Hello,

We sell household goods through our own web shop and online marketplaces. We want to add a small robot that dusts hard floors by pulling a dry fibre sheet over them. It is not meant to suck. We expect to sell 100,000 a year.

Our buyers want to press one button and walk away, with no app and no setting up. The robot has to free itself from walls, chair legs and the edges of rugs 6 mm thick or more. It should fit under furniture with a 55 mm gap, measure no more than 260 mm across, and weigh no more than 450 g with its cells. It should travel at 0.15 to 0.3 m/s and run for 1.5 hours on a charge. The sheet should stay on the floor where tiles differ by 1 mm in height, and come off by hand.

Please use the cells and lead that we already stock. The cells are three AA (IEC R6, up to 14.5 x 50.5 mm) nickel-metal hydride, 1.2 V and 0.7 Ah each. The USB charging lead is for 3.6 V packs, gives 250 mA and ends in a 3.5 x 1.35 mm barrel plug. The cells are charged in the robot. Owners must be able to replace them, but children must not get at them without a tool.

People will lean on it. Allow for 100 N from a hand on the top, 50 N on the button and 30 N pushing the charging plug in.

Returns worry us most. Each robot travels in a plain carton with little padding, and parcels get dropped from about 0.8 m. It must arrive whole, with nothing loose inside, and a carton lid pressing on it must not switch it on. A robot that arrives with flat cells, or that sits stuck in a corner on its first day, comes straight back to us.

How you do all this is up to you.

Kind regards

The designer's answer:

**Leaving a wall without sensing it**

The hard requirement is that the robot frees itself and needs no setting up. The usual answer is two driven wheels, a bumper with switches and a controller. A second motor and gearbox adds about 40 g to a robot that I estimate at 390 g. Half a bumper ring, 360 x 20 x 1.6 mm in ABS, adds 12 g. That makes 442 g of the 450 g allowed before any floor sensors, and the loose ring is the first thing a dropped parcel would break.

I choose one motor and a swivelling turret with two wheels. A vertical shaft drives the axle through a bevel pair, and the turret is free to turn about that shaft. On open floor the wheels roll. When the body is blocked, the same torque swings the turret until it finds a way out. The body is round, 230 mm across, so it slides along what it meets. Its rim is almost upright down to a 0.5 mm edge radius, 3 mm above the floor, so a rug stops it and does not lift it.

This works only if the torques fall in the right order. The turret stands 60 mm ahead of the centre and two idlers stand 75 mm behind it, so the turret carries about half the weight, 1.75 N. All torques here are at the vertical shaft, with 13 mm wheel radius and a 24 to 16 bevel step-up:

- Rolling: 0.1 N of sheet drag and about 0.08 N of rolling resistance, x 13 x 1.5 = 3.5 mN m.
- Swinging the turret on a clean floor: one tyre, 0.875 N x 0.6 x 16 mm, plus the thrust face, 1.75 N x 0.13 x 13 mm, gives about 11.5 mN m. With friction of 0.25 on dust it is 6.5.
- Spinning the wheels on the spot: 1.75 x 0.6 x 13 x 1.5 = 20 mN m, or 8.5 on dust.

On a level floor rolling is easiest and swinging comes next, as it should. The margin on dust is the thin one.

**A sheet that must not steal the grip**

A sheet fixed to the underside would take weight off the wheels. If it carried a third of the weight, 1.2 N, its drag alone would need 1.2 x 0.5 x 13 x 1.5 = 12 mN m, and the turret would hunt about on open floor. So the 182 x 52 mm sheet lies under a loose ABS plate that presses with only its own 0.2 N. Two pegs slide in 6 mm guides and let the plate drop 1.5 mm and rise 2 mm. Two flange screws keep it in when the robot is lifted. Four hook tapes, let in flush, hold the sheet by its fibres, and it peels off by hand.

**Drive under a 55 mm gap**

I take a brushed 130-size motor giving 0.8 mN m at 7,000 rpm. Three stages (10:32, 10:44 and 10:54) make 76 to 1, or 51 to 1 at the wheels. That gives 138 rpm on 26 mm wheels, 0.19 m/s. With 0.6 passed through the train, the shaft gets 0.8 x 76 x 0.6 = 36 mN m against the 11.5 needed, and 150 when stalled.

The wheels need a well 27.4 mm high, so the gears lie above it and the flat of the gearbox lid is at 40.7 mm. A motor standing on that lid, 25 mm long plus 3 mm of terminals, would reach 69 mm. I lay it on its side, which makes the first wheel a crown gear. The robot is then 50 mm high to the top of the button.

The teeth are module 0.5. At stall the gearbox's last mesh carries 150 / 13.5 = 11 N. On 2.7 mm of face, with a form factor of 0.25, that is 33 MPa, about half of what acetal yields at. The bevel teeth take 150 / 7 = 21 N on 3.2 mm at a mean module of 0.59: 45 MPa, about two thirds. Acetal and nylon alternate along the train, so no gear runs on its own material.

The acetal gearbox case has a spigot that reaches down through the well's roof. The output shaft turns inside it and the nylon turret carrier outside it, so there are no separate bushes. The weight passes through two arcs on the carrier to a steel shim. The carrier can tilt by 1 degree, and the bevel teeth have 0.24 mm of backlash so that they stay free.

A hand pressing right over the turret puts 50 N on each wheel, 5.4 mm outside the middle of its bearing. That is 270 N mm on a 3 mm steel axle, or 102 MPa. With all 100 N on one wheel it is 204, and drawn wire of this steel yields above 300.

**Power, and the button in the carton**

The cells lie between the idlers behind a door with two tabs and one screw. A small board under the button carries the latching switch, a controller, two transistors that switch the motor and the charge, and a resettable fuse; the transistors, the fuse and the resistors are not drawn. Its three sockets have two, three and four ways and are wired on their outer pins, so a plug in the wrong socket closes no circuit. The leads run in the base and none crosses a moving joint.

Stalled, the motor's 3 ohm plus 0.8 to 1.8 ohm for cells, springs and fuse let through 0.75 to 0.95 A, and the fuse trips at 0.7 A. With nearly flat cells at 3.0 V the current can be 0.63 A, and then it may not trip. So the controller also switches off a motor that has drawn more than its rated 0.35 A for 2 seconds. Swinging the turret takes only 0.2 A.

The lead goes on feeding full cells about 70 mA, and cells overcharged for days can leak or vent. So the controller ends the charge after 14 hours, until the plug is pulled and put in again. Even at 70 mA throughout, that puts back 0.98 Ah, 1.4 times what the cells hold.

The button stands 1.1 mm above the disc around it, and the switch latches at 1.5 mm. A flat lid resting on the disc therefore stops 0.4 mm short of the latch.

**Making 100,000 a year**

Shells, gears, gearbox and turret are injection moulded. Most walls lean by 0.6 to 2 degrees, and most faces where steel shuts on steel by 3. The base's catches are cored straight through, and the jack's hole is split at the seam, so neither shell needs a slide. Shell walls are 1.6 mm. At 2.5 mm the two round faces alone would add 2 x 415 cm² x 0.09 cm x 1.05 = 78 g and break the mass limit. Six screw towers tie the shells together at uneven angles, so the top fits one way only. Three pillars stop 0.5 mm under the dome and catch it when someone leans on it. The top also has an oblong panel, three scallops and a rim band with two breaks.

The axle is cold-headed, the contacts are stamped, and the sheet and tapes are die-cut. Motor, switch, controller, jack, sockets, pins and shim are bought. Eighteen screws are all 2.6 x 8, and the two flange screws share their thread.

The gearbox is built as a unit and screwed over the well. Shim, carrier and bevel wheel follow from below, then the axle with its wheels, and the cap. Idlers, contacts, sheet plate, jack and board come next, and the top shell closes it. For cleaning, two screws release the axle and one more the turret.

**Against the brief**

The model that follows still lacks the floor sensors that I call for below, and they must go in before release. The packing is not drawn.

- Gap of 55 mm: met, 50 mm.
- Width: met, 230 mm.
- Mass: met by estimate, 390 g. That leaves 60 g for the floor sensors.
- Speed: met at 3.6 V, 0.19 m/s at the motor's rated load. With the lighter load of the sheet it nears 0.24, from 9,000 rpm unloaded. It follows the voltage: about 0.18 with nearly flat cells and 0.28 just off the charger. That is close to 0.3, so the spread between motors must be agreed with their maker.
- Run time: met on paper. 0.7 Ah / 0.35 A = 2 hours at rated torque. Aged cells are to be tested.
- Freeing itself: the torques are in the right order; to be tested on dusty floors, in corners and at soft rug edges.
- Tiles 1 mm apart in height: met on either side of the step, by 1.5 mm down and 2 mm up. While the flat plate crosses the step, it bridges a strip beside it. That is a miss with no cheap cure: can the buyer accept it? Climbing the step from rest takes 1.75 N x 5 mm x 1.5 = 13 mN m, more than the 11.5 that swings the turret. Whether the robot's speed carries it over is to be tested; if not, the track must widen.
- Sheet off by hand, cells behind a tool: met.
- Stocked cells and lead: met. Cells of 14.5 mm lie at 15.8 mm pitch, one of 50.5 mm leaves its spring 5.8 mm, and the jack takes the 3.5 x 1.35 mm plug.
- 100 N on top: axle met, 204 MPa at worst; dome, pillars and idlers to be tested.
- 50 N on the button: the board sees 50 x 30 / 4 = 375 N mm, about 26 MPa across its 34 mm. If only the 8.5 mm under the switch carried it, less two pin holes, it would be 131 MPa, and FR4 breaks above 300. The switch and the button's socket are to be tested.
- 30 N on the plug: met. The stop behind the jack is 1.4 mm thick and 8.6 mm wide, and its top 2.5 mm stands free. With all the force at that edge it sees 30 x 2.5 / (8.6 x 1.4² / 6) = 27 MPa, and ABS yields at about 40.
- Carton lid: met on paper, by the packing and the controller. A flat lid that only rests on the disc does not latch the switch. Under a heavy parcel the dome could sag by the 0.4 mm that is left, as the pillars catch it only after 0.5 mm; to be tested. A lump of packing smaller than the button could also latch it. So an insulating strip, fixed to the packing, parts a cell from its contact until the robot is lifted out. The three cells are in series, so until then no current flows. The switch may have latched by then, so the controller wakes with the motor off and takes any change of the switch, in or out, as a press. Whether the strip slips out through the 0.2 mm gap over the closed door is to be tested.
- Cells charged on arrival: not shown. The strip stops the drain, but NiMH cells also run down by themselves, so the longest time in stock has to be worked out from their data.
- Drop of 0.8 m: to be tested, above all the plugs, which are held by friction. The sheet plate cannot come out, but it can rattle by 3.5 mm unless the packing holds it. Its upper stop is 2 mm up, so a 3 mm card of the sheet's size, laid under it and clear of the wheels, holds it there by the robot's weight. In a parcel that lies upside down only the carton's fit can do this; to be tested.

Some weak spots remain. Nothing senses a stair, so the instructions must say to close it off. It could still fall on someone, so floor sensors round the rim must brake the motor at an edge, where the robot then waits to be fetched. The idlers stand only 22 mm inside the rim, so it must coast less than that; the sensors' number and reach have to be worked out. Rugs thinner than 3 mm can slip under the rim and catch the sheet. The path is random, so no coverage is promised.

design.py (build123d, millimetres) builds the pieces and their assembly, and ends with product, the parts list, where each made piece names the folder of its shop programs. Its other words: bodies: what moves as one, the first standing still; joins: how the copies of a body hold; joints: a tree, each at 0 in the pose drawn; holds_by: the pair that keeps a setting, or hand, or load; lifted: off the floor for this move; stops: copies that meet at the end of a range; couples: gears, screws, belts and cables; rolls: how it runs on the floor; cables: drawn only; order: each copy with the way it comes from, and how far; show: about six seconds of the product at work; set: formed after fitting; along: threaded on before the wire is fixed; beside: lies by the product; yearly: how many are made in a year; spec: the ratings, loads, sizes and flows of such a product; turn: leaves its place by turning; drives: what moves each axis. Part 1 of 2:

FILE: design.py
"""Round floor-dusting robot: one motor drives a swivelling two-wheel turret and drags a dust sheet. The front is +y."""
import math
from functools import cache

from build123d import *


# Housing
RADIUS = 115
HEIGHT = 50  # floor to the top of the button
UNDERSIDE = 3  # floor to base
SEAM = 22  # where shell and base meet
WALL = 1.6
RIB = 1.0  # at the tip
DRAFT, SHUT_OFF = 0.6, 3  # degrees: on walls, and where steel shuts on steel
LEAD_IN, ROOT_R = 0.3, 0.6  # chamfer at fits, radius in inside corners
BASE_EDGE_R = 0.5  # the rim is upright to its foot, so that it turns away from a mat and does not ride up on it
DECK = UNDERSIDE + WALL

# Top shell
BAND_R = 102.7  # inner edge of the rim band
BAND_TOP, BAND_ROUND = 41.6, 12
BREAK_W, BREAK_FLARE, BREAK_CORNER = 20.5, 12, 4.5  # the two breaks in the band: width at the rim, degrees, corner radius
MOAT_Z, MOAT_FALL = 40.3, 6  # the sunken ring, and how far it falls through the breaks
DOME_R = 96.5
DOME_EDGE, DOME_TOP = 41.8, 47
PANEL_W, PANEL_LEDGE, PANEL_REACH = 59, 2.5, 100
PANEL_STEP, STEP_SLOPE = 0.7, 0.55
BEZEL_D, BEZEL_TOP = 39, 48.9
SCALLOP_END_R, SCALLOP_LIP = 94, 0.5
SCALLOP_DEPTHS = [2.2, 2.0, 1.7, 1.4, 1.2, 1.0, 0.9, 0.8, 0.8]  # from the rim to the centre line
RIDGES = [  # right halves of the four ridges that bound the three scallops, from just outside the dome's rim to the centre line
    [(68.5, 73), (59.5, 53.5), (56.5, 35), (55.5, 14.5), (54, -6), (50, -27), (40, -48), (22, -64.2), (0, -70)],
    [(85, 55), (72.5, 38), (68, 20.5), (65, 1), (61, -17.5), (53.5, -36), (41.5, -52.7), (22.7, -67.6), (0, -73.5)],
    [(96, 30.5), (82, 16), (77.5, 1.5), (73, -13), (66.5, -27.5), (57, -42), (43.5, -56.5), (23.5, -70.6), (0, -77)],
    [(102, 2), (88, -7.5), (82, -15.5), (77, -23.5), (70, -35), (60.5, -47.5), (45.8, -61.5), (24.5, -75), (0, -80.7)],
]
BUTTON_D, BUTTON_HOLE, BUTTON_DISH_D, BUTTON_DISH = 22, 23.6, 19, 0.4
BUTTON_FLANGE_D, BUTTON_FLANGE_T, COLLAR_Z = 26.6, 1.2, 44.6
CRUSH, CRUSH_R, CRUSH_ROOM = 0.2, 0.4, 0.1  # ribs that grip the switch's stem: interference, radius, play beside them
BUTTON_PLAY = 0.8  # under the collar, so that the switch always comes right out

# Screws: one thread and length throughout, for plastics
SCREW_D, SCREW_L, SCREW_HEAD_D, SCREW_HEAD_H = 2.6, 8, 4.9, 2.16
FLANGE_D, FLANGE_T = 8, 0.6  # of the two flange screws
PILOT_D, PILOT_DEPTH, CLEAR_D, BOSS_D, SCREW_WELL_D = 2.1, 7.4, 2.9, 5.2, 5.6
SHELL_SCREW_R, SHELL_SCREW_ANGLES = 99, (0, 55, 125, 180, 245, 295)  # uneven, so the shell fits one way only
TOWER_TOP, TOWER_CUP = 30, 1.2
PILLARS, PILLAR_TOP = [(-42, 18), (-42, -18), (42, -18)], 43.5  # take a hand's weight off the dome
RIM_RIB_ANGLES, RIM_RIB_L, RIM_RIB_TOP = (28, 90, 152, 210, 270, 322), 6, 24.5

# Wheels
WHEEL_D, WHEEL_W, TREADS, TREAD_W, TREAD_DEPTH = 26, 8, 24, 1.0, 0.7
HUB_D, HUB_L, HUB_WALL, HUB_RIDGE, HUB_RIDGE_W = 20, 8.8, 1.4, 0.5, 2
TYRE_STRETCH = 0.6  # the tyre's bore is so much under the hub, and grips it with 60 mN m
AXLE_Z, TRACK = WHEEL_D / 2, 32
AXLE_D, PRESS, PLAY = 3, 0.05, 0.2  # drawn wire, interference before the knurl adds 0.2, running clearance
AXLE_END = (TRACK + HUB_L) / 2 - HUB_WALL  # each end stops on the floor of its hub's bore
SEAT_D, SEAT_TO, SEAT_CONE, AXLE_COLLAR_D, AXLE_COLLAR_T = 3.4, 8.8, 0.5, 5, 1  # the pinion passes clear over the wheel's knurl to its seat, and stops on the collar
IDLERS = [(-55, -75), (55, -75)]  # behind the cells' centre, so that the turret carries half of the weight
PIN_D, IDLER_PIN_L, GEAR_PIN_L = 2, 24, 12  # ISO 2338
POCKET_W, WHEEL_ROOM, CLIP_X, CLIP_W, CLIP_BARB = 9.6, 1.4, 9.6, 2.8, 0.35

# Turret
TURRET_Y, WELL_D = 60, 52
WELL_CEILING = WHEEL_D + WHEEL_ROOM
WELL_TOP = WELL_CEILING + WALL
SHIM_D, SHIM_BORE, SHIM_T, SHIM_PILOT = 28, 20, 0.5, 1  # DIN 988
SHIM_Z = WELL_CEILING - SHIM_T
THRUST_R, THRUST_W, THRUST_ARC = 13, 1.4, 90  # two arcs on the carrier that bear on the shim, fore and aft of the axle
JOURNAL_D, SPIGOT_D, JOURNAL_PLAY = 6, 9, 0.15  # the output shaft runs inside the case's spigot, and the turret swivels outside it
SPIGOT_FOOT, NECK_TOP, NECK_D = 21.5, 30.1, 12  # the carrier's neck surrounds the spigot between these heights, and can tilt by 1 degree
NECK_ROOM_D, NECK_ROOM_TOP = NECK_D + 1, NECK_TOP + 0.4
SLEEVE_D, SLEEVE_FOOT = 15.8, WELL_CEILING - SHIM_PILOT + 0.3  # centres the case in the well's roof
CARRIER_R, CARRIER_W, CARRIER_WALL, CARRIER_ROOM = 16.5, 22.6, 1.5, 9.2
CAP_T, CAP_HUMP_R, CAP_PILOT, CAP_SCREWS = 2, 6.8, 0.6, [(0, -12.5), (0, 12.5)]
BEVEL_MODULE, BEVEL_WHEEL_TEETH, BEVEL_PINION_TEETH, BEVEL_BACKLASH = 0.7, 24, 16, 0.24  # the teeth stay free at the turret's full tilt
BEVEL_WHEEL_FRONT, BEVEL_SCREW_SEAT, HEX_FLOOR, BEVEL_WHEEL_BACK = 3.6, 4.4, 5.6, 8  # from the point where the axes cross
HEX_AF, HEX_PLAY, BEVEL_HUB_D = 5.1, 0.1, 11.2  # the shaft's hexagon drives the bevel wheel, whose hub keeps the turret on
BEVEL_PINION_NOSE, BEVEL_PINION_FRONT, BEVEL_PINION_BACK = 4, 5.7, 9.5

# Gearbox: its x runs from the output shaft to the motor
GEARBOX_ANGLE = -50
MODULE, PRESSURE_ANGLE, SHIFT, THINNING = 0.5, 20, 0.3, 0.04
PINION_TEETH, CROWN_TEETH, MIDDLE_TEETH, OUTPUT_TEETH = 10, 32, 44, 54
RATIO = CROWN_TEETH * MIDDLE_TEETH * OUTPUT_TEETH / PINION_TEETH**3  # 76 to 1, and 51 to 1 at the wheels
MIDDLE_X = MODULE * (OUTPUT_TEETH + PINION_TEETH) / 2
CROWN_X = MIDDLE_X + MODULE * (MIDDLE_TEETH + PINION_TEETH) / 2
GEAR_Z, GEAR_H, GEAR_FACE, GEAR_GAP, GEAR_WEB = 32.5, 5.6, 2.4, 0.5, 1.4
PIN_BOSS_D = 3.8  # inside the pinions' root circle, so that the teeth of the next wheel pass clear of it
GEAR_BORE, PIN_SEAT_D = PIN_D + 0.1, PIN_D + 0.05  # with all play taken up a mesh opens by 0.15, and its contact ratio is still 1.2
END_PLAY = 0.15  # at each end of each gear
CROWN_R, CROWN_FACE, PINION_L = MODULE * CROWN_TEETH / 2, 1.3, 5
PINION_PRESS = 0.04  # as the motor's maker asks; a ground core pin holds the bore within 0.02
CASE_WALL, CASE_R, CASE_RIM, EAR_D = 1.4, 14.7, 39.3, 7
TUB_FROM, TUB_W, HUMP_W = 35, 21.2, 18
MOTOR_X, MOTOR_Z, SADDLES = 45.5, 33.2, (49, 62)
LID_SCREWS = [(-18.5, 0), (58, -14.4), (58, 14.4)]
MOUNT_SCREWS = [(0, -20.5), (0, 20.5), (43, 18)]
MOUNT_Z = CASE_RIM - WALL
SHAFT_FOOT, SHAFT_TOP, SHAFT_HUB_D, SHAFT_CORE_D = AXLE_Z + HEX_FLOOR, 41, 8.2, 3.1
PIN_Z, CASE_FLOOR, SPIGOT_TOP = WELL_TOP + 0.9, WELL_TOP + CASE_WALL, NECK_ROOM_TOP + CASE_WALL

# Motor, size 130
MOTOR_D, MOTOR_FLATS, MOTOR_L, MOTOR_CAP, MOTOR_TABS, MOTOR_TAB_Y = 20.1, 15.1, 25, 5, 3, 6.6
MOTOR_SHAFT_D, MOTOR_SHAFT_L, MOTOR_BOSS_D, MOTOR_BOSS_H = 2, 9, 6.1, 1.6
MOTOR_RPM = 7000  # at 3.6 V and its rated 0.8 mN m
TUB_TO, TUB_FLOOR = MOTOR_X + MOTOR_L + PLAY, MOTOR_Z - MOTOR_FLATS / 2 - 0.5

# Cell bay, for three IEC R6 (AA) cells
CELL_D, CELL_L, CELL_PIP_D, CELL_PIP_H = 14.3, 50.3, 5.1, 1.2
BAY_Y, BAY_L, BAY_W, BAY_CEILING, CELL_PITCH, CELL_Z = -66, 58, 46.6, 19.5, 15.8, 12.1
DOOR_L, DOOR_FRONT, DOOR_BACK, DOOR_SCREW_Y, DOOR_CUP_D, DOOR_CUP_TOP, DOOR_GAP = 62, 30, -25.3, -30, 8.4, 6.9, 0.25
DOOR_TAB_XS, DOOR_TAB_W, DOOR_TAB_REACH, DOOR_LEDGE = (-15, 15), 8, 2, DECK + PLAY
CONTACT_T, CONTACT_W, CONTACT_H, CONTACT_SLOT, PIP_D, PIP_H = 0.4, 13, 13, 0.7, 2, 0.9
CONTACT_TOP = BAY_CEILING - CELL_Z
TAG_W, TAG_L, TAG_HOLE, TAG_X, TAG_SLOT, TAB_LEG = 3, 6, 1.2, 2.5, 1.2, 2.6  # solder tag, and the tab that is bent over the bay's roof
TAB_BEND_Y = CONTACT_TOP + WALL - CONTACT_T
TAB_TIP = TAB_BEND_Y + math.pi / 2 * 1.5 * CONTACT_T + TAB_LEG  # in the flat
SPRING_D, SPRING_WIRE, SPRING_FREE = 5, 0.5, 9.5
SPRING_L = BAY_L - 2 * CONTACT_T - PIP_H - CELL_L

# Board, switch and sockets
BOARD_Z, BOARD_T, BOARD_W, BOARD_FRONT, BOARD_BACK = 25, 1.6, 40, 10, -24
BOARD_TOP = BOARD_Z + BOARD_T
BOARD_SCREWS = [(-15, 2), (15, 2)]
SWITCH_W, SWITCH_H, SWITCH_OUT, SWITCH_STEM, SWITCH_TRAVEL, SWITCH_LATCH = 8.5, 8.2, 12.5, 3.3, 2.5, 1.5
SWITCH_PITCH, SWITCH_ROWS, SWITCH_HOLE, STEM_GRIP = 2.5, 5, 0.9, 1.5
CONTROLLER_Y, CHIP_L, CHIP_W, CHIP_H, CHIP_REACH, CHIP_PITCH = -10, 8.65, 3.9, 1.75, 6, 1.27  # SO-14, between switch and sockets
SOCKET_XS, SOCKET_WAYS = (-13, -2.5, 10.5), (2, 3, 4)  # cells, jack, motor: no two alike, each wired on its outer pins
SOCKET_Y, SOCKET_PITCH, SOCKET_HOLE, PLUG_TOP = -18, 2, 0.8, 8  # JST PH
WIRE_D, WIRE_GRIP, WIRE_CLIPS, WIRE_CLIP_TOP = 1.2, 0.2, [(40, -37), (68, -37)], 20

# Charging jack for a 3.5 x 1.35 barrel plug
JACK_ANGLE = -18
JACK_FACE, JACK_HOLE, JACK_STOP = 113.2, 6.2, 1.4  # the plug's nose enters the wall
JACK_W, JACK_H, JACK_L, JACK_BLOCK, JACK_AXIS = 6.4, 6.5, 11.5, 2.5, 3.6
JACK_TAGS, JACK_SIDE_TAG = (10.8, 5.8), (8.3, 3.3)  # centre pin and sleeve, from the face; the break contact is not used

# Dust sheet and its plate, which floats in a recess of the base and lies on the floor by its own weight
SHEET_L, SHEET_W, SHEET_T, SHEET_Y, SHEET_CORNER = 182, 52, 1, -1, 6
TAPE_L, TAPE_W, TAPE_T, TAPE_CORNER, TAPE_PITCH = 70, 10, 0.5, 2, (100, 38)  # hook tape, let in flush
PLATE_H, PLATE_EDGE_R, PLATE_GAP = 3, 2.1, 0.7  # its rim is rounded up all round, as it is dragged every way
PLATE_RISE, PLATE_DROP = 2, 1.5
PEGS, PEG_PILOT, GUIDE_D, GUIDE_ROOM_D = [(-68, 0), (68, 0)], 9, 6, 8  # the guides are loose enough for the plate to tilt with the floor
PEG_TOP = SHEET_T + WALL + PEG_PILOT
GUIDE_TOP, RECESS_TOP = PEG_TOP - PLATE_DROP, SHEET_T + PLATE_H + PLATE_RISE

CHARGER_AT, CHARGER_ANGLE = (-86.5, -99.5), 118
CHARGER_W, CHARGER_BODY, CHARGER_TAPER, CHARGER_L, CHARGER_NECK, CHARGER_BEVEL = 17, 24, 4, 34, 9, 1.3
CHARGER_T = 8
USB_W, USB_H, USB_OUT = 12, 4.5, 14  # USB-A
BARREL_AT, BARREL_ANGLE = (-128.5, -138), -8
BARREL_D, BARREL_BORE, BARREL_L, BARREL_TIP, GRIP_D, GRIP_NOSE, GRIP_LEG = 3.5, 1.35, 9.5, 1.3, 8, 7, 15
SPARE_CELLS_AT = (98.5, -178)

UP = (Align.CENTER, Align.CENTER, Align.MIN)


def lean(height, degrees=DRAFT):
    return abs(height) * math.tan(math.radians(degrees))


def polar(r, degrees):
    return r * math.cos(math.radians(degrees)), r * math.sin(math.radians(degrees))


def turned(*corners):
    """A solid of revolution about Z, from its (r, z) corners."""
    with BuildPart() as solid:
        with BuildSketch(Plane.XZ):
            Polygon(*corners, align=None)
        revolve(axis=Axis.Z)
    return solid.part


def post(d, root, tip, draft=DRAFT):
    """A drafted round post or core pin, d across at its tip."""
    return turned((0, root), (d / 2 + lean(tip - root, draft), root), (d / 2, tip), (0, tip))


def bore(d, mouth, end, both=False, draft=0):
    """A hole with a lead-in at its mouth, or at both ends; with draft it is d across at half its depth."""
    step, taper = math.copysign(LEAD_IN, end - mouth), lean(end - mouth, draft) / 2
    far = [(d / 2, end - step), (d / 2 + LEAD_IN, end)] if both else [(d / 2 - taper, end)]
    return turned((0, mouth), (d / 2 + taper + LEAD_IN, mouth), (d / 2 + taper, mouth + step), *far, (0, end))


def journal(d, foot, top):
    """A drafted journal, or its bore, that is d across at the spigot's foot: they all taper alike, so that their play is even."""
    low, high = (d / 2 + (z - SPIGOT_FOOT) * lean(1) for z in (foot, top))
    return turned((0, foot), (low, foot), (high, top), (0, top))


def hexagon(af, foot, top, angle=0):
    with BuildPart() as solid:
        with BuildSketch(Plane.XY.offset(foot)):
            RegularPolygon(af / 2, 6, major_radius=False, rotation=angle)
        extrude(amount=top - foot)
    return solid.part


def block(length, width, root, tip, r=0, draft=DRAFT):
    """A drafted block, rib or pocket, length by width at its tip."""
    with BuildPart() as solid:
        for z, grow in ((root, lean(tip - root, draft)), (tip, 0)):
            with BuildSketch(Plane.XY.offset(z)):
                if r and 2 * r >= width:
                    SlotOverall(length + 2 * grow, width + 2 * grow)
                elif r:
                    RectangleRounded(length + 2 * grow, width + 2 * grow, r + grow)
                else:
                    Rectangle(length + 2 * grow, width + 2 * grow)
        loft(ruled=True)
    return solid.part


def span(x0, x1, width, root, tip, y=0, **shape):
    """The same block, from x0 to x1."""
    return Pos((x0 + x1) / 2, y) * block(abs(x1 - x0), width, root, tip, **shape)


def eased(solid, r, side):
    """The solid with the edges of its top (side 1) or bottom (side -1) rounded."""
    return solid.fillet(r, solid.faces().sort_by(Axis.Z)[-1 if side > 0 else 0].edges())


def boss(d, root, tip):
    """A screw boss with a blend at its root."""
    step, r = math.copysign(ROOT_R, tip - root), d / 2 + lean(tip - root)
    with BuildPart() as solid:
        with BuildSketch(Plane.XZ):
            with BuildLine():
                blend = TangentArc((r + ROOT_R, root), (r, root + step), tangent=(-1, 0))
                Polyline(blend @ 1, (d / 2, tip), (0, tip), (0, root), blend @ 0)
            make_face()
        revolve(axis=Axis.Z)
    return solid.part


SHELL_SCREWS = [polar(SHELL_SCREW_R, angle) for angle in SHELL_SCREW_ANGLES]
TURRET = Pos(0, TURRET_Y, AXLE_Z)
GEARBOX = Pos(0, TURRET_Y) * Rot(Z=GEARBOX_ANGLE)
MOTOR = GEARBOX * Plane((MOTOR_X, 0, MOTOR_Z), x_dir=(0, -1, 0), z_dir=(-1, 0, 0)).location
PLATE = Pos(0, SHEET_Y)
BAY = Pos(0, BAY_Y)
BAY_ENDS = [BAY, BAY * Rot(Z=180)]
RIM = Rot(Z=JACK_ANGLE)
JACK = RIM * Plane((JACK_FACE, 0, SEAM + JACK_AXIS), x_dir=(1, 0, 0), z_dir=(0, 0, -1)).location
MOUNTS = [tuple((GEARBOX * Pos(x, y)).position)[:2] for x, y in MOUNT_SCREWS]


# Top shell

def dome_z(r):
    rise = DOME_TOP - DOME_EDGE
    sphere = (DOME_R**2 + rise**2) / (2 * rise)
    return DOME_TOP - sphere + math.sqrt(sphere**2 - r**2)


def dome(r, lift, flare=0):
    """What lies under the dome, raised by lift, out to r."""
    with BuildPart() as solid:
        with BuildSketch(Plane.XZ):
            with BuildLine():
                crown = ThreePointArc(*[(x, dome_z(x) + lift) for x in (0, r / 2, r)])
                Polyline(crown @ 1, (r + flare, MOAT_Z - 4), (0, MOAT_Z - 4), crown @ 0)
            make_face()
        revolve(axis=Axis.Z)
    return solid.part


def scallop(inner, outer, drop, lip):
    """The U-shaped flute between two ridges: steep on its inner side, shallow on its outer, where it may end under a lip."""
    def over(spot, height):
        return spot + Vector(0, 0, dome_z(spot.length) + height - drop)

    sections, stations = [], list(zip(inner, outer, SCALLOP_DEPTHS))
    for side, (start, end, depth) in [(1, s) for s in stations] + [(-1, s) for s in stations[-2::-1]]:
        start = Vector(side * start[0], start[1])
        across = Vector(side * end[0], end[1]) - start
        first, last = start + across * 0.03, start + (across - across.normalized() * lip if lip else across * 0.97)
        floor = Edge.make_bezier(over(first, 0.15 * depth), over(start + across * 0.22, -2.1 * depth), over(start + across * 0.5, -0.6 * depth), over(last, -lip or 0.08 * depth))
        sides = Wire.make_polygon([floor @ 1, over(last + across.normalized() * (4 if lip else 0.5), 3), over(first, 3), floor @ 0], close=False)
        sections.append(Wire([floor, *sides.edges()]))
    return Solid.make_loft(sections)


def moat(inset):
    """The sunken ring inside the band, with the two breaks through which it runs out over the shoulder."""
    with BuildPart() as room:
        for z in (MOAT_Z - MOAT_FALL - 3, BAND_TOP + 1):
            grow = inset + lean(z - MOAT_Z, 8) * (1 if z > MOAT_Z else -1)
            waist, reach = BREAK_W / 2 + grow, RADIUS + 3
            with BuildSketch(Plane.XY.offset(z)) as plan:
                Circle(BAND_R + grow)
                half = [(waist - lean(reach - 110, BREAK_FLARE), reach), (waist + lean(110, BREAK_FLARE), 0), (waist - lean(reach - 110, BREAK_FLARE), -reach)]
                Polygon(*half, *[(-x, y) for x, y in half[::-1]], align=None)
                fillet([v for v in plan.vertices() if DOME_R < abs(v.Y) < RADIUS], BREAK_CORNER - grow)
        loft(ruled=True)
        with BuildSketch(Plane.XZ):
            with BuildLine():
                shoulder = TangentArc((DOME_R - 4, MOAT_Z - inset), (RADIUS + 2 - inset / 2, MOAT_Z - MOAT_FALL - inset), tangent=(1, 0))
                Polyline(shoulder @ 1, (RADIUS + 9, SEAM), (0, SEAM), (0, MOAT_Z - inset), shoulder @ 0)
            make_face()
        revolve(axis=Axis.Z, mode=Mode.SUBTRACT)
    return room.part


def panel(inset, lift, sloped):
    """One step of the oblong panel."""
    width = PANEL_W - 2 * inset
    with BuildPart() as step:
        with Locations(Rot(Z=90)):
            add(span(-width / 2, PANEL_REACH - inset, width, MOAT_Z - 3, HEIGHT, r=width / 2, draft=1))
        add(dome(BAND_R, lift), mode=Mode.INTERSECT)
        if sloped:
            chamfer(step.faces().filter_by(GeomType.SPHERE)[0].outer_wire().edges(), STEP_SLOPE)
    return step.part


@cache
def shell_form(inset):
    """The top shell as a solid: its skin, or with an inset the room inside."""
    with BuildPart() as form:
        with BuildSketch(Plane.XZ) as section:
            Polygon((0, SEAM), (RADIUS - inset, SEAM), (RADIUS - inset - lean(BAND_TOP - SEAM, 1), BAND_TOP - inset), (0, BAND_TOP - inset), align=None)
            fillet(section.vertices().group_by(Axis.Y)[-1].sort_by(Axis.X)[-1], BAND_ROUND - 0.8 - inset)
        revolve(axis=Axis.Z)
        add(moat(inset), mode=Mode.SUBTRACT)
        add(dome(DOME_R - 0.3 - inset, -inset, flare=1.4))
        if inset:
            ends = post(2 * (SCALLOP_END_R + 1.3 * inset), HEIGHT, MOAT_Z - 6, 2)
        else:
            ends = post(2 * (SCALLOP_END_R - 8), DOME_EDGE + 8, DOME_EDGE - 8, 45)
        for inner, outer, lip in zip(RIDGES, RIDGES[1:], (0, 0, SCALLOP_LIP)):
            add(scallop(inner, outer, inset, lip) & ends, mode=Mode.SUBTRACT)
        add(panel(inset, PANEL_STEP - inset, sloped=not inset))
        add(panel(PANEL_LEDGE + inset, 2 * PANEL_STEP - inset, sloped=not inset))
        r, top = BEZEL_D / 2 - inset, BEZEL_TOP - inset
        add(turned((0, DOME_EDGE), (r, DOME_EDGE), (r, top - STEP_SLOPE), (r - STEP_SLOPE, top), (0, top)))
    return form.part


def jack_hole():
    return RIM * Pos(RADIUS, 0, SEAM) * Rot(Y=90) * post(JACK_HOLE, 3, -3, 0)


def make_top_shell():
    with BuildPart() as shell:
        add(shell_form(0))
        add(shell_form(WALL), mode=Mode.SUBTRACT)
        with Locations(SHELL_SCREWS):  # screw bosses
            add(post(BOSS_D, MOAT_Z - 1, TOWER_TOP))
            add(bore(PILOT_D, TOWER_TOP, MOAT_Z - WALL - 0.2, draft=DRAFT), mode=Mode.SUBTRACT)
        add(post(BUTTON_HOLE + 2 * RIB, BEZEL_TOP - WALL, COLLAR_Z, 0))  # collar that keeps the button in
        add(post(BUTTON_HOLE, COLLAR_Z - 1, HEIGHT), mode=Mode.SUBTRACT)
        with Locations(RIM):  # finger that holds the jack down
            add(span(JACK_FACE - 3.5, RADIUS, RIB, BAND_TOP, SEAM + JACK_AXIS) & Rot(Z=-JACK_ANGLE) * shell_form(WALL / 2))
        add(jack_hole(), mode=Mode.SUBTRACT)
    return shell.part


def make_button():
    """z = 0 is the top of the switch's stem."""
    seat = BOARD_TOP + SWITCH_OUT
    top, flange = HEIGHT - seat, COLLAR_Z - BUTTON_PLAY - seat
    with BuildPart() as button:
        add(post(BUTTON_D, flange, top))
        fillet(button.edges().sort_by(Axis.Z)[-1], 0.8)
        with BuildSketch(Plane.XZ):  # dished face
            with BuildLine():
                dish = TangentArc((0, top - BUTTON_DISH), (BUTTON_DISH_D / 2, top), tangent=(1, 0))
                Polyline(dish @ 1, (0, top), dish @ 0)
            make_face()
        revolve(axis=Axis.Z, mode=Mode.SUBTRACT)
        add(post(BUTTON_FLANGE_D, flange - BUTTON_FLANGE_T, flange, 0))
        add(eased(post(BUTTON_D - 2 * BUTTON_FLANGE_T, flange - BUTTON_FLANGE_T, top - WALL), ROOT_R, 1), mode=Mode.SUBTRACT)
        add(post(SWITCH_STEM + 3.2, top - WALL, -STEM_GRIP))  # stem
        add(post(SWITCH_STEM - 0.3, 0, top - WALL), mode=Mode.SUBTRACT)
        socket = SWITCH_STEM + CRUSH_ROOM
        add(block(socket, socket, -STEM_GRIP, 0, draft=0), mode=Mode.SUBTRACT)
        with PolarLocations((SWITCH_STEM - CRUSH) / 2 + CRUSH_R, 4):  # crush ribs
            add(turned((0, -STEM_GRIP), (CRUSH_R / 2, -STEM_GRIP), (CRUSH_R, 2 * LEAD_IN - STEM_GRIP), (CRUSH_R, 0), (0, 0)))
        add(block(socket, socket, -STEM_GRIP, LEAD_IN - STEM_GRIP, draft=30), mode=Mode.SUBTRACT)
    return button.part



def bowl(inset):
    with BuildPart() as solid:
        with BuildSketch(Plane.XZ) as section:
            Polygon((0, UNDERSIDE + inset), (RADIUS - inset - lean(SEAM - UNDERSIDE - inset, 2), UNDERSIDE + inset), (RADIUS - inset, SEAM), (0, SEAM), align=None)
            fillet(section.vertices().group_by(Axis.Y)[0].sort_by(Axis.X)[-1], BASE_EDGE_R)
        revolve(axis=Axis.Z)
    return solid.part


def door_outline(grow):
    with BuildSketch() as outline:
        with Locations((0, (DOOR_FRONT + DOOR_BACK) / 2)):
            RectangleRounded(DOOR_L + 2 * grow, DOOR_FRONT - DOOR_BACK + 2 * grow, 2 + grow)
        with Locations((0, DOOR_SCREW_Y + 4)):
            SlotCenterToCenter(8, DOOR_CUP_D + 2 + 2 * grow, rotation=90)
    return outline.sketch


def hollows(grow):
    """All that is cored into the base from below; grown by a wall, the humps over it."""
    foot = UNDERSIDE + grow / 2
    pocket = block(POCKET_W + 2 * grow, WHEEL_D + 2 * (WHEEL_ROOM + grow), foot, WELL_CEILING + grow, draft=1)
    pocket = pocket.fillet(WHEEL_D / 2 + grow, pocket.edges().group_by(Axis.Z)[-1].filter_by(Axis.X))
    margin = PLATE_EDGE_R + PLATE_GAP + grow
    return [
        PLATE * block(SHEET_L + 2 * margin, SHEET_W + 2 * margin, foot, RECESS_TOP + grow, r=SHEET_CORNER + margin, draft=SHUT_OFF),
        *[PLATE * Pos(x, y) * post(GUIDE_ROOM_D + 2 * grow, foot, GUIDE_TOP - WALL + grow, 1) for x, y in PEGS],
        Pos(0, TURRET_Y) * eased(post(WELL_D + 2 * grow, foot, WELL_CEILING + grow, 1), ROOT_R + grow, 1),
        BAY * block(BAY_L + 2 * grow, BAY_W + 2 * grow, foot, BAY_CEILING + grow, r=0.5 * grow),
        BAY * Pos(Z=foot) * Solid.extrude(door_outline(DOOR_GAP + grow).face(), (0, 0, DOOR_LEDGE + grow - foot)),
        BAY * Pos(0, DOOR_SCREW_Y) * post(DOOR_CUP_D + 2 * (DOOR_GAP + grow), foot, DOOR_CUP_TOP + grow, 1),
        *[Pos(x, y) * pocket for x, y in IDLERS],
        *[Pos(x, y) * post(SCREW_WELL_D + 1.8 * grow, foot, TOWER_TOP - WALL + grow) for x, y in SHELL_SCREWS],
        *[Pos(x, y) * post(SCREW_WELL_D + 1.8 * grow, foot, BOARD_Z - PILOT_DEPTH - WALL + grow) for x, y in BOARD_SCREWS],
        *[Pos(x, y) * post(SCREW_WELL_D + 1.8 * grow, foot, PILLAR_TOP - WALL + grow) for x, y in PILLARS],
        Pos(*MOUNTS[2]) * post(SCREW_WELL_D + 1.8 * grow, foot, WELL_CEILING + grow),
    ]


def pin_slot():
    """The slot in which an idler's pin goes up to its seat."""
    width = PIN_D + 0.06
    with BuildPart() as slot:
        add(block(IDLER_PIN_L - 0.4, width, UNDERSIDE, AXLE_Z, draft=SHUT_OFF))
        with Locations(Pos(Z=AXLE_Z) * Rot(Y=90)):
            Cylinder(width / 2, 2 * CLIP_X - CLIP_W)
    return slot.part


def pin_clip():
    """Two fingers whose barbs close under one end of an idler's pin, and the stop beyond them."""
    gap, barb = PIN_D / 2 + 0.03, PIN_D / 2 - CLIP_BARB
    finger = [(gap + lean(AXLE_Z - DECK, SHUT_OFF), DECK), (gap + lean(3.5, SHUT_OFF), AXLE_Z - 3.5), (barb, AXLE_Z - 1.2), (barb, AXLE_Z - 0.85), (gap, AXLE_Z - 0.25), (gap + 0.05, AXLE_Z + 0.8), (gap + 1.1, AXLE_Z + 0.8), (gap + 1.7, DECK)]
    with BuildPart() as clip:
        with BuildSketch(Plane.YZ.offset(CLIP_X)):
            Polygon(*finger, align=None)
            mirror(about=Plane.YZ)
        extrude(amount=CLIP_W, both=True)
        add(Pos(CLIP_X, 0) * block(CLIP_W, 8, DECK, AXLE_Z + 1), mode=Mode.INTERSECT)
        add(span(IDLER_PIN_L / 2 + 0.5, IDLER_PIN_L / 2 + 0.5 + RIB, 5, DECK, AXLE_Z + 1))
    return clip.part


def door_windows():
    return [BAY * Pos(x, DOOR_FRONT - 0.9) * block(DOOR_TAB_W + 0.6, 7.2, DOOR_LEDGE + WALL + 0.3, DECK, draft=SHUT_OFF) for x in DOOR_TAB_XS]


def tag_slots():
    slots = ((CELL_PITCH, TAG_W + 2 * TAG_X), (-CELL_PITCH / 2, TAG_W))
    return [end * Pos((BAY_L - TAG_SLOT) / 2, y) * block(TAG_SLOT, width + 0.6, BAY_CEILING, BAY_CEILING + WALL, draft=0) for end in BAY_ENDS for y, width in slots]


def bay_end():
    """The keepers on one end wall of the bay, slotted for an end contact and a bridge contact."""
    wall, foot = BAY_L / 2, BAY_CEILING - CONTACT_H - 0.5
    rib = CELL_PITCH - CONTACT_W + 2.6
    with BuildPart() as keepers:
        for y in (-1.5 * CELL_PITCH + 0.6, 0.5 * CELL_PITCH, 1.5 * CELL_PITCH - 0.6):
            add(span(wall - CONTACT_SLOT - RIB - 0.2, wall + 0.5, rib if abs(y) < CELL_PITCH else rib - 1.2, BAY_CEILING, foot, y=y))
        for y, width in ((CELL_PITCH, CONTACT_W), (-CELL_PITCH / 2, CELL_PITCH + CONTACT_W)):
            add(span(wall - CONTACT_SLOT, wall, width + PLAY, foot, BAY_CEILING, y=y), mode=Mode.SUBTRACT)
    return keepers.part


def rim_ribs():
    """Ribs along the wall that centre the shell and tie the screw towers, and the cradle of the jack."""
    back, seat = JACK_FACE - JACK_L, SEAM + JACK_AXIS - JACK_H
    with BuildPart() as ribs:
        with Locations([Rot(Z=angle) for angle in RIM_RIB_ANGLES]):
            add(span(RADIUS - RIM_RIB_L, RADIUS, RIB, UNDERSIDE, RIM_RIB_TOP))
        with Locations([Rot(Z=angle) for angle in SHELL_SCREW_ANGLES]):
            add(span(SHELL_SCREW_R + SCREW_WELL_D / 2 + 1, RADIUS, RIB, UNDERSIDE, RIM_RIB_TOP))
        with Locations(RIM):
            for y in (-1, 1):
                add(span(back - JACK_STOP, RADIUS, RIB, UNDERSIDE, SEAM, y=y * (JACK_W + RIB + 0.2) / 2))
            add(span(back - RIB, RADIUS, RIB, UNDERSIDE, seat))
            add(span(back - JACK_STOP - 0.15, back - 0.15, JACK_W + 2 * RIB + 0.2, UNDERSIDE, RIM_RIB_TOP))
        inside = RADIUS - WALL - 0.15
        add(bowl(WALL / 2) + turned((0, SEAM), (inside, SEAM), (inside - 0.05, SEAM + 1.5), (inside - 0.6, RIM_RIB_TOP), (0, RIM_RIB_TOP)), mode=Mode.INTERSECT)
    return ribs.part


def make_base():
    with BuildPart() as base:
        add(bowl(0))
        add(bowl(WALL), mode=Mode.SUBTRACT)
        add(hollows(WALL))
        add(hollows(0), mode=Mode.SUBTRACT)
        add(rim_ribs())
        add(jack_hole(), mode=Mode.SUBTRACT)
        with Locations(SHELL_SCREWS):  # cups that take the shell's bosses
            add(post(SCREW_WELL_D + 1.8 * WALL, TOWER_TOP, TOWER_TOP + TOWER_CUP, 0))
            add(bore(BOSS_D + 2 * PLAY, TOWER_TOP + TOWER_CUP, TOWER_TOP), mode=Mode.SUBTRACT)
            add(post(CLEAR_D, TOWER_TOP - WALL, TOWER_TOP, 0), mode=Mode.SUBTRACT)
        for spots, root, top in ((BOARD_SCREWS, BOARD_Z - PILOT_DEPTH, BOARD_Z), (MOUNTS, WELL_TOP, MOUNT_Z)):
            with Locations(spots):
                add(boss(BOSS_D, root, top))
                add(bore(PILOT_D, top, top - PILOT_DEPTH, draft=DRAFT), mode=Mode.SUBTRACT)
        with Locations((0, TURRET_Y)):  # pilot for the shim, and the hole that centres the gearbox
            add(post(SHIM_BORE - 3 * PLAY, WELL_CEILING, WELL_CEILING - SHIM_PILOT, 10))
            add(bore(SLEEVE_D + PLAY, WELL_TOP, WELL_CEILING - SHIM_PILOT), mode=Mode.SUBTRACT)
        with Locations([PLATE * Pos(x, y) for x, y in PEGS]):  # guides of the sheet plate
            add(bore(GUIDE_D, GUIDE_TOP - WALL, GUIDE_TOP), mode=Mode.SUBTRACT)
        with Locations(IDLERS):
            add(pin_slot(), mode=Mode.SUBTRACT)
            with PolarLocations(0, 2):
                add(pin_clip())
        with Locations(BAY):
            with GridLocations(0, CELL_PITCH, 1, 2):  # ribs between the cells
                add(block(BAY_L - 10, RIB, BAY_CEILING, CELL_Z - 1.5))
            with PolarLocations(0, 2):
                add(bay_end())
            with Locations((0, DOOR_SCREW_Y)):
                add(boss(BOSS_D, DOOR_CUP_TOP + WALL, DOOR_CUP_TOP + PILOT_DEPTH + 1.2))
                add(bore(PILOT_D, DOOR_CUP_TOP, DOOR_CUP_TOP + PILOT_DEPTH, draft=DRAFT), mode=Mode.SUBTRACT)
        add(door_windows() + tag_slots(), mode=Mode.SUBTRACT)
        with Locations(WIRE_CLIPS):
            add(block(RIB, 7, DECK, WIRE_CLIP_TOP))
            add(block(3, WIRE_D - WIRE_GRIP, WIRE_CLIP_TOP, WIRE_CLIP_TOP - 4), mode=Mode.SUBTRACT)
            add(block(3, WIRE_D - WIRE_GRIP, WIRE_CLIP_TOP, WIRE_CLIP_TOP - 0.8, draft=30), mode=Mode.SUBTRACT)
    return base.part


def make_battery_door():
    """z = 0 is its outer face."""
    cup = DOOR_CUP_TOP - UNDERSIDE
    with BuildPart() as door:
        extrude(door_outline(0), amount=WALL)
        with Locations([(x, DOOR_FRONT) for x in DOOR_TAB_XS]):
            add(block(DOOR_TAB_W, 2 * DOOR_TAB_REACH, WALL, WALL + 1.3, r=0.5, draft=0))
        with Locations((0, DOOR_SCREW_Y)):
            add(post(DOOR_CUP_D, WALL, cup, 1))
            add(post(SCREW_WELL_D, 0, cup - WALL, 1), mode=Mode.SUBTRACT)
            Hole(CLEAR_D / 2)
    return door.part


def contact_pips(spots):
    """Embossed pips: each meets a cell's button or centres a spring."""
    with Locations(spots):
        add(post(PIP_D, CONTACT_T, CONTACT_T + PIP_H, 45))
        add(post(PIP_D, 0, PIP_H, 45), mode=Mode.SUBTRACT)


def contact_tab(x, bent):
    """The tab that goes through the bay's roof, straight as stamped or bent over on it."""
    t = CONTACT_T
    with BuildPart() as tab:
        with BuildSketch(Plane.YZ.offset(x)) as section:
            if bent:
                y, z = TAB_BEND_Y + t, 2 * t + TAB_LEG
                Polygon((CONTACT_TOP, 0), (y + t, 0), (y + t, z), (y, z), (y, t), (CONTACT_TOP, t), align=None)
                for corner, r in (((y + t, 0), 2 * t), ((y, t), t)):
                    fillet(section.vertices().sort_by_distance(corner)[0], r)
            else:
                Polygon((CONTACT_TOP, 0), (TAB_TIP, 0), (TAB_TIP, t), (CONTACT_TOP, t), align=None)
        extrude(amount=TAG_W / 2, both=True)
    return tab.part


def make_end_contact(bent=True):
    """Flat on z = 0, its pip at the origin and its solder tag toward +y."""
    with BuildPart() as contact:
        with BuildSketch():
            with Locations((0, CONTACT_TOP - CONTACT_H / 2)):
                RectangleRounded(CONTACT_W, CONTACT_H, 0.8)
            with Locations((-TAG_X, CONTACT_TOP)):
                RectangleRounded(TAG_W, 2 * TAG_L, 0.8)
            with Locations((-TAG_X, CONTACT_TOP + TAG_L - TAG_W / 2)):
                Circle(TAG_HOLE / 2, mode=Mode.SUBTRACT)
        extrude(amount=CONTACT_T)
        contact_pips([(0, 0)])
        add(contact_tab(TAG_X, bent))
    return contact.part


def make_bridge_contact(bent=True):
    """Joins two cells."""
    with BuildPart() as contact:
        with BuildSketch():
            with Locations((0, CONTACT_TOP - CONTACT_H / 2)):
                RectangleRounded(CELL_PITCH + CONTACT_W, CONTACT_H, 0.8)
        extrude(amount=CONTACT_T)
        contact_pips([(-CELL_PITCH / 2, 0), (CELL_PITCH / 2, 0)])
        add(contact_tab(0, bent))
    return contact.part


def make_contact_spring():
    with BuildPart() as spring:
        add(turned((SPRING_D / 2 - SPRING_WIRE, 0), (SPRING_D / 2, 0), (SPRING_D / 2, SPRING_L), (SPRING_D / 2 - SPRING_WIRE, SPRING_L)))
    return spring.part


# Gears

def involute(degrees):
    return math.tan(math.radians(degrees)) - math.radians(degrees)


def half_tooth(r, module, teeth, shift):
    """Half the angle, in radians, that an involute tooth fills at radius r."""
    base = module * teeth / 2 * math.cos(math.radians(PRESSURE_ANGLE))
    thick = module * (math.pi / 2 + 2 * shift * math.tan(math.radians(PRESSURE_ANGLE))) - THINNING
    return thick / (module * teeth) + involute(PRESSURE_ANGLE) - involute(math.degrees(math.acos(min(base / r, 1))))


def spur(teeth, z0, z1):
    """A toothed disc. Wheels have a tooth on +x and pinions a gap, so that they mesh along x as drawn."""
    pinion = teeth == PINION_TEETH
    shift = SHIFT if pinion else -SHIFT
    root, tip = MODULE * (teeth / 2 + shift - 1.25), MODULE * (teeth / 2 + shift + 1)
    flank = [(r, math.degrees(half_tooth(r, MODULE, teeth, shift))) for r in (root + (tip - root) * k / 4 for k in range(5))]
    pitch, edges = 360 / teeth, []
    for k in range(teeth):
        middle = (k + pinion / 2) * pitch
        rise, fall = ([polar(r, middle + side * half) for r, half in flank] for side in (-1, 1))
        edges += [Edge.make_spline(rise), Edge.make_three_point_arc(rise[-1], polar(tip, middle), fall[-1]), Edge.make_spline(fall[::-1]),
                  Edge.make_three_point_arc(fall[0], polar(root, middle + pitch / 2), polar(root, middle + pitch - flank[0][1]))]
    return Pos(Z=z0) * Solid.extrude(Face(Wire(edges)), (0, 0, z1 - z0))


def web_recess(teeth, hub_d, face, floor):
    rim = MODULE * (teeth / 2 - SHIFT - 1.25) - 1.3
    return turned((hub_d / 2, face), (hub_d / 2, floor), (rim - 0.3, floor), (rim, face))


def make_motor_pinion():
    with BuildPart() as pinion:
        add(spur(PINION_TEETH, 0, PINION_L))
        add(bore(MOTOR_SHAFT_D - PINION_PRESS, 0, PINION_L, both=True), mode=Mode.SUBTRACT)
    return pinion.part


def crown_tooth(tip_z, root_z):
    """At each radius, the rack tooth that the motor's pinion rolls on."""
    sections, axis = [], MOTOR_Z - GEAR_Z
    for r in (CROWN_R, CROWN_R + CROWN_FACE / 2, CROWN_R + CROWN_FACE):
        rolling = r * PINION_TEETH / CROWN_TEETH
        slope = math.tan(math.acos(MODULE * PINION_TEETH / 2 * math.cos(math.radians(PRESSURE_ANGLE)) / rolling))
        half = math.pi * r / CROWN_TEETH - rolling * half_tooth(rolling, MODULE, PINION_TEETH, SHIFT) - THINNING
        tip, root = (half + (z - axis - rolling) * slope for z in (tip_z, root_z))
        root = min(root, math.pi * r / CROWN_TEETH - 0.1)
        sections.append(Wire.make_polygon([(r, -tip, tip_z), (r, tip, tip_z), (r, root, root_z), (r, -root, root_z)]))
    return Solid.make_loft(sections)


def make_crown_gear():
    tip = MOTOR_Z - GEAR_Z + MODULE * (PINION_TEETH / 2 + SHIFT - 0.9)
    disc = MOTOR_Z - GEAR_Z + MODULE * (PINION_TEETH / 2 + SHIFT + 1.6)
    with BuildPart() as gear:
        add(spur(PINION_TEETH, 0, disc))
        add(post(2 * (CROWN_R + CROWN_FACE + 0.3), disc, GEAR_H, 0))
        with PolarLocations(0, CROWN_TEETH):
            add(crown_tooth(tip, disc))
        add(bore(GEAR_BORE, 0, GEAR_H, both=True), mode=Mode.SUBTRACT)
    return gear.part


def make_middle_gear():
    with BuildPart() as gear:
        add(spur(MIDDLE_TEETH, 0, GEAR_FACE))
        add(web_recess(MIDDLE_TEETH, 7, GEAR_FACE, GEAR_WEB), mode=Mode.SUBTRACT)
        add(spur(PINION_TEETH, GEAR_FACE, GEAR_H))
        add(bore(GEAR_BORE, 0, GEAR_H, both=True), mode=Mode.SUBTRACT)
    return gear.part


def make_output_gear():
    """Moulded in one with the output shaft, which ends in a hexagon and a screw's pilot; heights are from the floor."""
    low, high, shoulder = GEAR_Z + GEAR_FACE + GEAR_GAP, GEAR_Z + GEAR_H, SPIGOT_TOP + END_PLAY
    hex_top, r = AXLE_Z + BEVEL_WHEEL_BACK + PLAY, JOURNAL_D / 2
    with BuildPart() as gear:
        add(hexagon(HEX_AF, SHAFT_FOOT, hex_top, -GEARBOX_ANGLE))
        add(turned((0, SHAFT_FOOT), (HEX_AF / 2 - 0.1, SHAFT_FOOT), (r, SHAFT_FOOT + 2 * LEAD_IN), (r, hex_top), (0, hex_top)), mode=Mode.INTERSECT)
        add(journal(JOURNAL_D, hex_top, shoulder))
        add(post(SHAFT_HUB_D, high - GEAR_WEB, shoulder))
        add(spur(OUTPUT_TEETH, low, high) - web_recess(OUTPUT_TEETH, SHAFT_HUB_D, low, high - GEAR_WEB))
        add(turned((0, high), (r, high), (r, SHAFT_TOP - LEAD_IN), (r - LEAD_IN, SHAFT_TOP), (0, SHAFT_TOP)))  # top journal
        add(post(SHAFT_CORE_D, SHAFT_TOP, SHAFT_FOOT + PILOT_DEPTH), mode=Mode.SUBTRACT)
        add(bore(PILOT_D, SHAFT_FOOT, SHAFT_FOOT + PILOT_DEPTH, draft=DRAFT), mode=Mode.SUBTRACT)
    return gear.part


def bevel_cone(teeth, mate):
    """Pitch cone angle in radians, cone distance, and the slope r / z of the tips."""
    angle, length = math.atan2(teeth, mate), BEVEL_MODULE * math.hypot(teeth, mate) / 2
    return angle, length, math.tan(angle + math.atan(BEVEL_MODULE / length))


def bevel_gap(teeth, mate):
    """One tooth gap of a straight bevel gear whose apex is the origin: the involute of the back cone, run toward the apex."""
    angle, length, _ = bevel_cone(teeth, mate)
    virtual = teeth / math.cos(angle)
    pitch_r = BEVEL_MODULE * virtual / 2
    flanks = [[], []]
    for rise in (-1.25, -0.6, 0, 0.6, 1.3):
        r = pitch_r + rise * BEVEL_MODULE
        half = (math.pi / virtual - half_tooth(r, BEVEL_MODULE, virtual, 0) + (BEVEL_BACKLASH / 2 - THINNING) / 2 / r) / math.cos(angle)
        for flank, side in zip(flanks, (-1, 1)):
            flank.append(Vector(*polar(r * math.cos(angle), side * math.degrees(half)), length * math.cos(angle) - (r - pitch_r) * math.sin(angle)))
    ends = []
    for share in (0.55, 1.3):
        left, right = ([p * share for p in flank] for flank in flanks)
        ends.append(Wire([Edge.make_spline(left), Edge.make_line(left[-1], right[-1]), Edge.make_spline(right[::-1]), Edge.make_line(right[0], left[0])]))
    return Solid.make_loft(ends, ruled=True)


def make_bevel_wheel():
    angle, _, tips = bevel_cone(BEVEL_WHEEL_TEETH, BEVEL_PINION_TEETH)
    outside = BEVEL_MODULE * (BEVEL_WHEEL_TEETH / 2 + math.cos(angle))
    front, back, hub = BEVEL_WHEEL_FRONT, BEVEL_WHEEL_BACK, BEVEL_HUB_D / 2
    groove = [(hub + 1.5, back), (hub + 1.3, back - 1), (hub + 0.1, back - 1.6), (hub, back)]
    with BuildPart() as gear:
        add(turned((0, front), (front * tips, front), (outside, outside / tips), (outside, back), *groove, (0, back)))
        with PolarLocations(0, BEVEL_WHEEL_TEETH):
            add(bevel_gap(BEVEL_WHEEL_TEETH, BEVEL_PINION_TEETH), mode=Mode.SUBTRACT)
        add(hexagon(HEX_AF + HEX_PLAY, HEX_FLOOR, back), mode=Mode.SUBTRACT)
        add(post(HEX_AF, back, back - 2 * LEAD_IN, 45), mode=Mode.SUBTRACT)  # lead-in
        add(post(SCREW_WELL_D, front, BEVEL_SCREW_SEAT, SHUT_OFF), mode=Mode.SUBTRACT)
        Hole(CLEAR_D / 2)
    return gear.part


def make_bevel_pinion():
    angle, _, tips = bevel_cone(BEVEL_PINION_TEETH, BEVEL_WHEEL_TEETH)
    outside = BEVEL_MODULE * (BEVEL_PINION_TEETH / 2 + math.cos(angle))
    nose, front, back = BEVEL_PINION_NOSE, BEVEL_PINION_FRONT, BEVEL_PINION_BACK
    with BuildPart() as gear:
        add(turned((0, front), (front * tips, front), (outside, outside / tips), (outside, back), (0, back)))
        with PolarLocations(0, BEVEL_PINION_TEETH, start_angle=180 / BEVEL_PINION_TEETH):
            add(bevel_gap(BEVEL_PINION_TEETH, BEVEL_WHEEL_TEETH), mode=Mode.SUBTRACT)
        add(post(SEAT_D + 2.4, front, nose, 3))
        add(bore(SEAT_D - PRESS, nose, back, both=True), mode=Mode.SUBTRACT)
    return gear.part


def axle_outline(middle, end):
    """Plain wire with chamfered ends, and between them the corners of what is upset."""
    r = AXLE_D / 2
    return [(0, -AXLE_END), (r - LEAD_IN, -AXLE_END), (r, LEAD_IN - AXLE_END), *middle, (r, end - LEAD_IN), (r - LEAD_IN, end), (0, end)]


AXLE_COLLAR_FROM = BEVEL_PINION_NOSE - AXLE_COLLAR_T
AXLE_UPSET = [(AXLE_D / 2, AXLE_COLLAR_FROM), (AXLE_COLLAR_D / 2, AXLE_COLLAR_FROM), (AXLE_COLLAR_D / 2, BEVEL_PINION_NOSE),
              (SEAT_D / 2, BEVEL_PINION_NOSE), (SEAT_D / 2, SEAT_TO), (AXLE_D / 2, SEAT_TO + SEAT_CONE)]


def make_drive_axle():
    with BuildPart() as axle:
        add(turned(*axle_outline(AXLE_UPSET, AXLE_END)))
    return axle.part


# Gearbox, with heights from the floor

def case_form(grow):
    """The gear tray and the motor's tub: their rooms, or grown by a wall their outside."""
    r = CASE_R + grow
    tray = span(-r, CROWN_X + r, 2 * r, CASE_RIM, CASE_FLOOR - grow, r=r)
    tub = span(TUB_FROM - grow, TUB_TO + grow, TUB_W + 2 * grow, CASE_RIM, TUB_FLOOR - grow, r=1 + grow)
    return [eased(room, ROOT_R + grow / 2, -1) for room in (tray, tub)]


def lead_notch():
    """Clears the motor's terminals and rear bearing."""
    return span(TUB_TO - 0.1, TUB_TO + CASE_WALL + 1, 2 * MOTOR_TAB_Y + 1.4, CASE_RIM, MOTOR_Z - MOTOR_BOSS_D / 2 - 0.4, draft=SHUT_OFF)


def saddle(x0, x1, d):
    """A cross wall of the tub with an open-topped notch for what is d across, cut no deeper than the motor's flats."""
    with BuildPart() as wall:
        add(span(x0, x1, TUB_W + CASE_WALL, TUB_FLOOR, MOTOR_Z + 2))
        with BuildSketch(Plane.YZ.offset(x0 - 1)):
            with Locations((0, MOTOR_Z)):
                Circle(d / 2)
                Polygon((-d / 2, 0), (d / 2, 0), (d / 2 + 0.3, 3), (-d / 2 - 0.3, 3), align=None)
                Rectangle(2 * d, MOTOR_FLATS, mode=Mode.INTERSECT)
        extrude(amount=x1 - x0 + 2, mode=Mode.SUBTRACT)
    return wall.part

def make_gearbox_case():
    with BuildPart() as case:
        add(case_form(CASE_WALL))
        with Locations(LID_SCREWS):
            add(post(BOSS_D + 0.6, CASE_RIM, CASE_RIM - PILOT_DEPTH - WALL))
        for x, y in MOUNT_SCREWS:  # ears
            with BuildSketch(Plane.XY.offset(MOUNT_Z)):
                SlotCenterPoint((x, 0.8 * y), (x, y), EAR_D)
                with Locations((x, y)):
                    Circle(CLEAR_D / 2, mode=Mode.SUBTRACT)
            extrude(amount=WALL)
        add(case_form(0), mode=Mode.SUBTRACT)
        add(saddle(MOTOR_X - CASE_WALL, MOTOR_X - 0.05, MOTOR_BOSS_D + 0.1))
        for x in SADDLES:
            add(saddle(x, x + RIB, MOTOR_D + 0.1))
        add(lead_notch(), mode=Mode.SUBTRACT)
        with Locations(LID_SCREWS):
            add(bore(PILOT_D, CASE_RIM, CASE_RIM - PILOT_DEPTH, draft=DRAFT), mode=Mode.SUBTRACT)
        with Locations((MIDDLE_X, 0), (CROWN_X, 0)):
            add(boss(PIN_BOSS_D, CASE_FLOOR, GEAR_Z - END_PLAY))
            add(bore(PIN_SEAT_D, GEAR_Z - END_PLAY, PIN_Z), mode=Mode.SUBTRACT)
        add(post(SLEEVE_D, WELL_TOP, SLEEVE_FOOT))
        add(boss(SLEEVE_D, CASE_FLOOR, SPIGOT_TOP))
        add(post(NECK_ROOM_D, SLEEVE_FOOT, NECK_ROOM_TOP), mode=Mode.SUBTRACT)
        add(journal(SPIGOT_D, SPIGOT_FOOT, NECK_ROOM_TOP))
        chamfer(case.faces().sort_by(Axis.Z)[0].edges(), LEAD_IN)
        add(journal(JOURNAL_D + JOURNAL_PLAY, SPIGOT_FOOT, SPIGOT_TOP), mode=Mode.SUBTRACT)
        add(post(JOURNAL_D, SPIGOT_TOP, SPIGOT_TOP - 1.5 * LEAD_IN, 45), mode=Mode.SUBTRACT)  # lead-in
    return case.part


def motor_hump(grow):
    hump = span(MOTOR_X - 0.4 - grow, TUB_TO + grow, HUMP_W + 2 * grow, CASE_RIM, MOTOR_Z + MOTOR_FLATS / 2 + 0.4 + grow, r=1 + grow, draft=2)
    return eased(hump, ROOT_R + grow / 2, 1)


def make_gearbox_lid():
    top, thrust, pin_top = CASE_RIM + CASE_WALL, GEAR_Z + GEAR_H + END_PLAY, PIN_Z + GEAR_PIN_L + 0.3
    with BuildPart() as lid:
        with BuildSketch(Plane.XY.offset(CASE_RIM)):
            for form in case_form(CASE_WALL):
                add(Pos(Z=-CASE_RIM) * Face(form.faces().sort_by(Axis.Z)[-1].outer_wire()))
            with Locations(LID_SCREWS):
                Circle(EAR_D / 2)
                Circle(CLEAR_D / 2, mode=Mode.SUBTRACT)
        extrude(amount=CASE_WALL, dir=(0, 0, 1))
        add(motor_hump(CASE_WALL))
        add(motor_hump(0), mode=Mode.SUBTRACT)
        with Locations([(x + RIB / 2, 0) for x in SADDLES]):  # ribs that hold the motor down
            add(block(RIB, 10, MOTOR_Z + MOTOR_FLATS / 2 + 0.4, MOTOR_Z + MOTOR_FLATS / 2))
        add(span(-CASE_R, CROWN_X + CASE_R, 2 * CASE_R, CASE_RIM, CASE_RIM - 0.6, r=CASE_R, draft=0))  # lip that centres it in the case
        chamfer(lid.faces().sort_by(Axis.Z)[0].edges(), LEAD_IN)
        add(span(1.2 - CASE_R, CROWN_X + CASE_R - 1.2, 2 * CASE_R - 2.4, CASE_RIM - 0.6, CASE_RIM, r=CASE_R - 1.2, draft=0), mode=Mode.SUBTRACT)
        with Locations((MIDDLE_X, 0), (CROWN_X, 0)):
            add(boss(PIN_BOSS_D, CASE_RIM, thrust))
            add(boss(PIN_BOSS_D, top, pin_top + 1))
            add(bore(PIN_SEAT_D, thrust, pin_top), mode=Mode.SUBTRACT)
        add(span(CROWN_X + CROWN_R, CROWN_X + CROWN_R + CROWN_FACE, 5, CASE_RIM, thrust, r=CROWN_FACE / 3, draft=3))  # pad that keeps the crown gear in mesh
        add(boss(SPIGOT_D, CASE_RIM, thrust))  # the output shaft's top bearing
        add(bore(JOURNAL_D + JOURNAL_PLAY, thrust, top), mode=Mode.SUBTRACT)
    return lid.part


# Turret and wheels: z = 0 is the axle

def carrier_form(inset, root, tip, draft=DRAFT):
    return post(2 * (CARRIER_R - inset), root, tip, draft) & block(CARRIER_W - 2 * inset, 3 * CARRIER_R, root, tip, draft=draft)


def axle_bearing():
    return Rot(Y=90) * post(AXLE_D + PLAY, -CARRIER_R, CARRIER_R, 0)


def make_turret_carrier():
    roof = CARRIER_ROOM + CARRIER_WALL
    with BuildPart() as carrier:
        add(carrier_form(0.1, 0, roof))
        add(carrier_form(CARRIER_WALL, 0, CARRIER_ROOM), mode=Mode.SUBTRACT)
        add(boss(NECK_D, roof, NECK_TOP - AXLE_Z))
        add(boss(NECK_D, CARRIER_ROOM, SPIGOT_FOOT - AXLE_Z))
        with Locations((0, 0, -AXLE_Z)):
            add(journal(SPIGOT_D + JOURNAL_PLAY, SPIGOT_FOOT, NECK_TOP), mode=Mode.SUBTRACT)
            add(post(SPIGOT_D, NECK_TOP, NECK_TOP - 1.5 * LEAD_IN, 45), mode=Mode.SUBTRACT)  # lead-in
        with BuildSketch(Plane.XY.offset(roof)):  # thrust arcs
            for middle in (90, 270):
                SlotArc(Edge.make_circle(THRUST_R, start_angle=middle - THRUST_ARC / 2, end_angle=middle + THRUST_ARC / 2), THRUST_W)
        extrude(amount=SHIM_Z - AXLE_Z - roof, taper=1)
        with Locations(CAP_SCREWS):
            add(post(BOSS_D, CARRIER_ROOM, -CAP_PILOT))
        for x, y in CAP_SCREWS:  # each boss is joined fully to the wall
            add(Pos(x, 1.16 * y) * block(BOSS_D - 1.6, 2, CARRIER_ROOM, 0))
        with Locations(CAP_SCREWS):
            add(bore(PILOT_D, -CAP_PILOT, CARRIER_ROOM - 0.5, draft=DRAFT), mode=Mode.SUBTRACT)
        add(axle_bearing(), mode=Mode.SUBTRACT)
    return carrier.part


def cap_hump(grow):
    """The trough round the bevel pinion: its room, or grown by a wall its outside."""
    r = CAP_HUMP_R + grow
    trough = block(CARRIER_W - 2 * CARRIER_WALL - 0.2 + 2 * grow, 2 * r, 0, -r)
    return trough.fillet(r - 1.8, trough.edges().group_by(Axis.Z)[0].filter_by(Axis.X))


def make_turret_cap():
    with BuildPart() as cap:
        add(carrier_form(0, 0, -CAP_T, 0))
        add(cap_hump(CARRIER_WALL - 0.1))
        add(cap_hump(0), mode=Mode.SUBTRACT)
        with Locations(CAP_SCREWS):
            add(post(BOSS_D + PLAY, 0, -CAP_PILOT, 10), mode=Mode.SUBTRACT)
            Hole(CLEAR_D / 2)
        add(axle_bearing(), mode=Mode.SUBTRACT)
    return cap.part


def rim_outline(r):
    """The hub's rim and the tyre's bore, with the ridge that keeps the tyre on."""
    half = [(r, -WHEEL_W / 2), (r, -HUB_RIDGE_W / 2 - HUB_RIDGE), (r + HUB_RIDGE, -HUB_RIDGE_W / 2)]
    return half + [(x, -z) for x, z in half[::-1]]
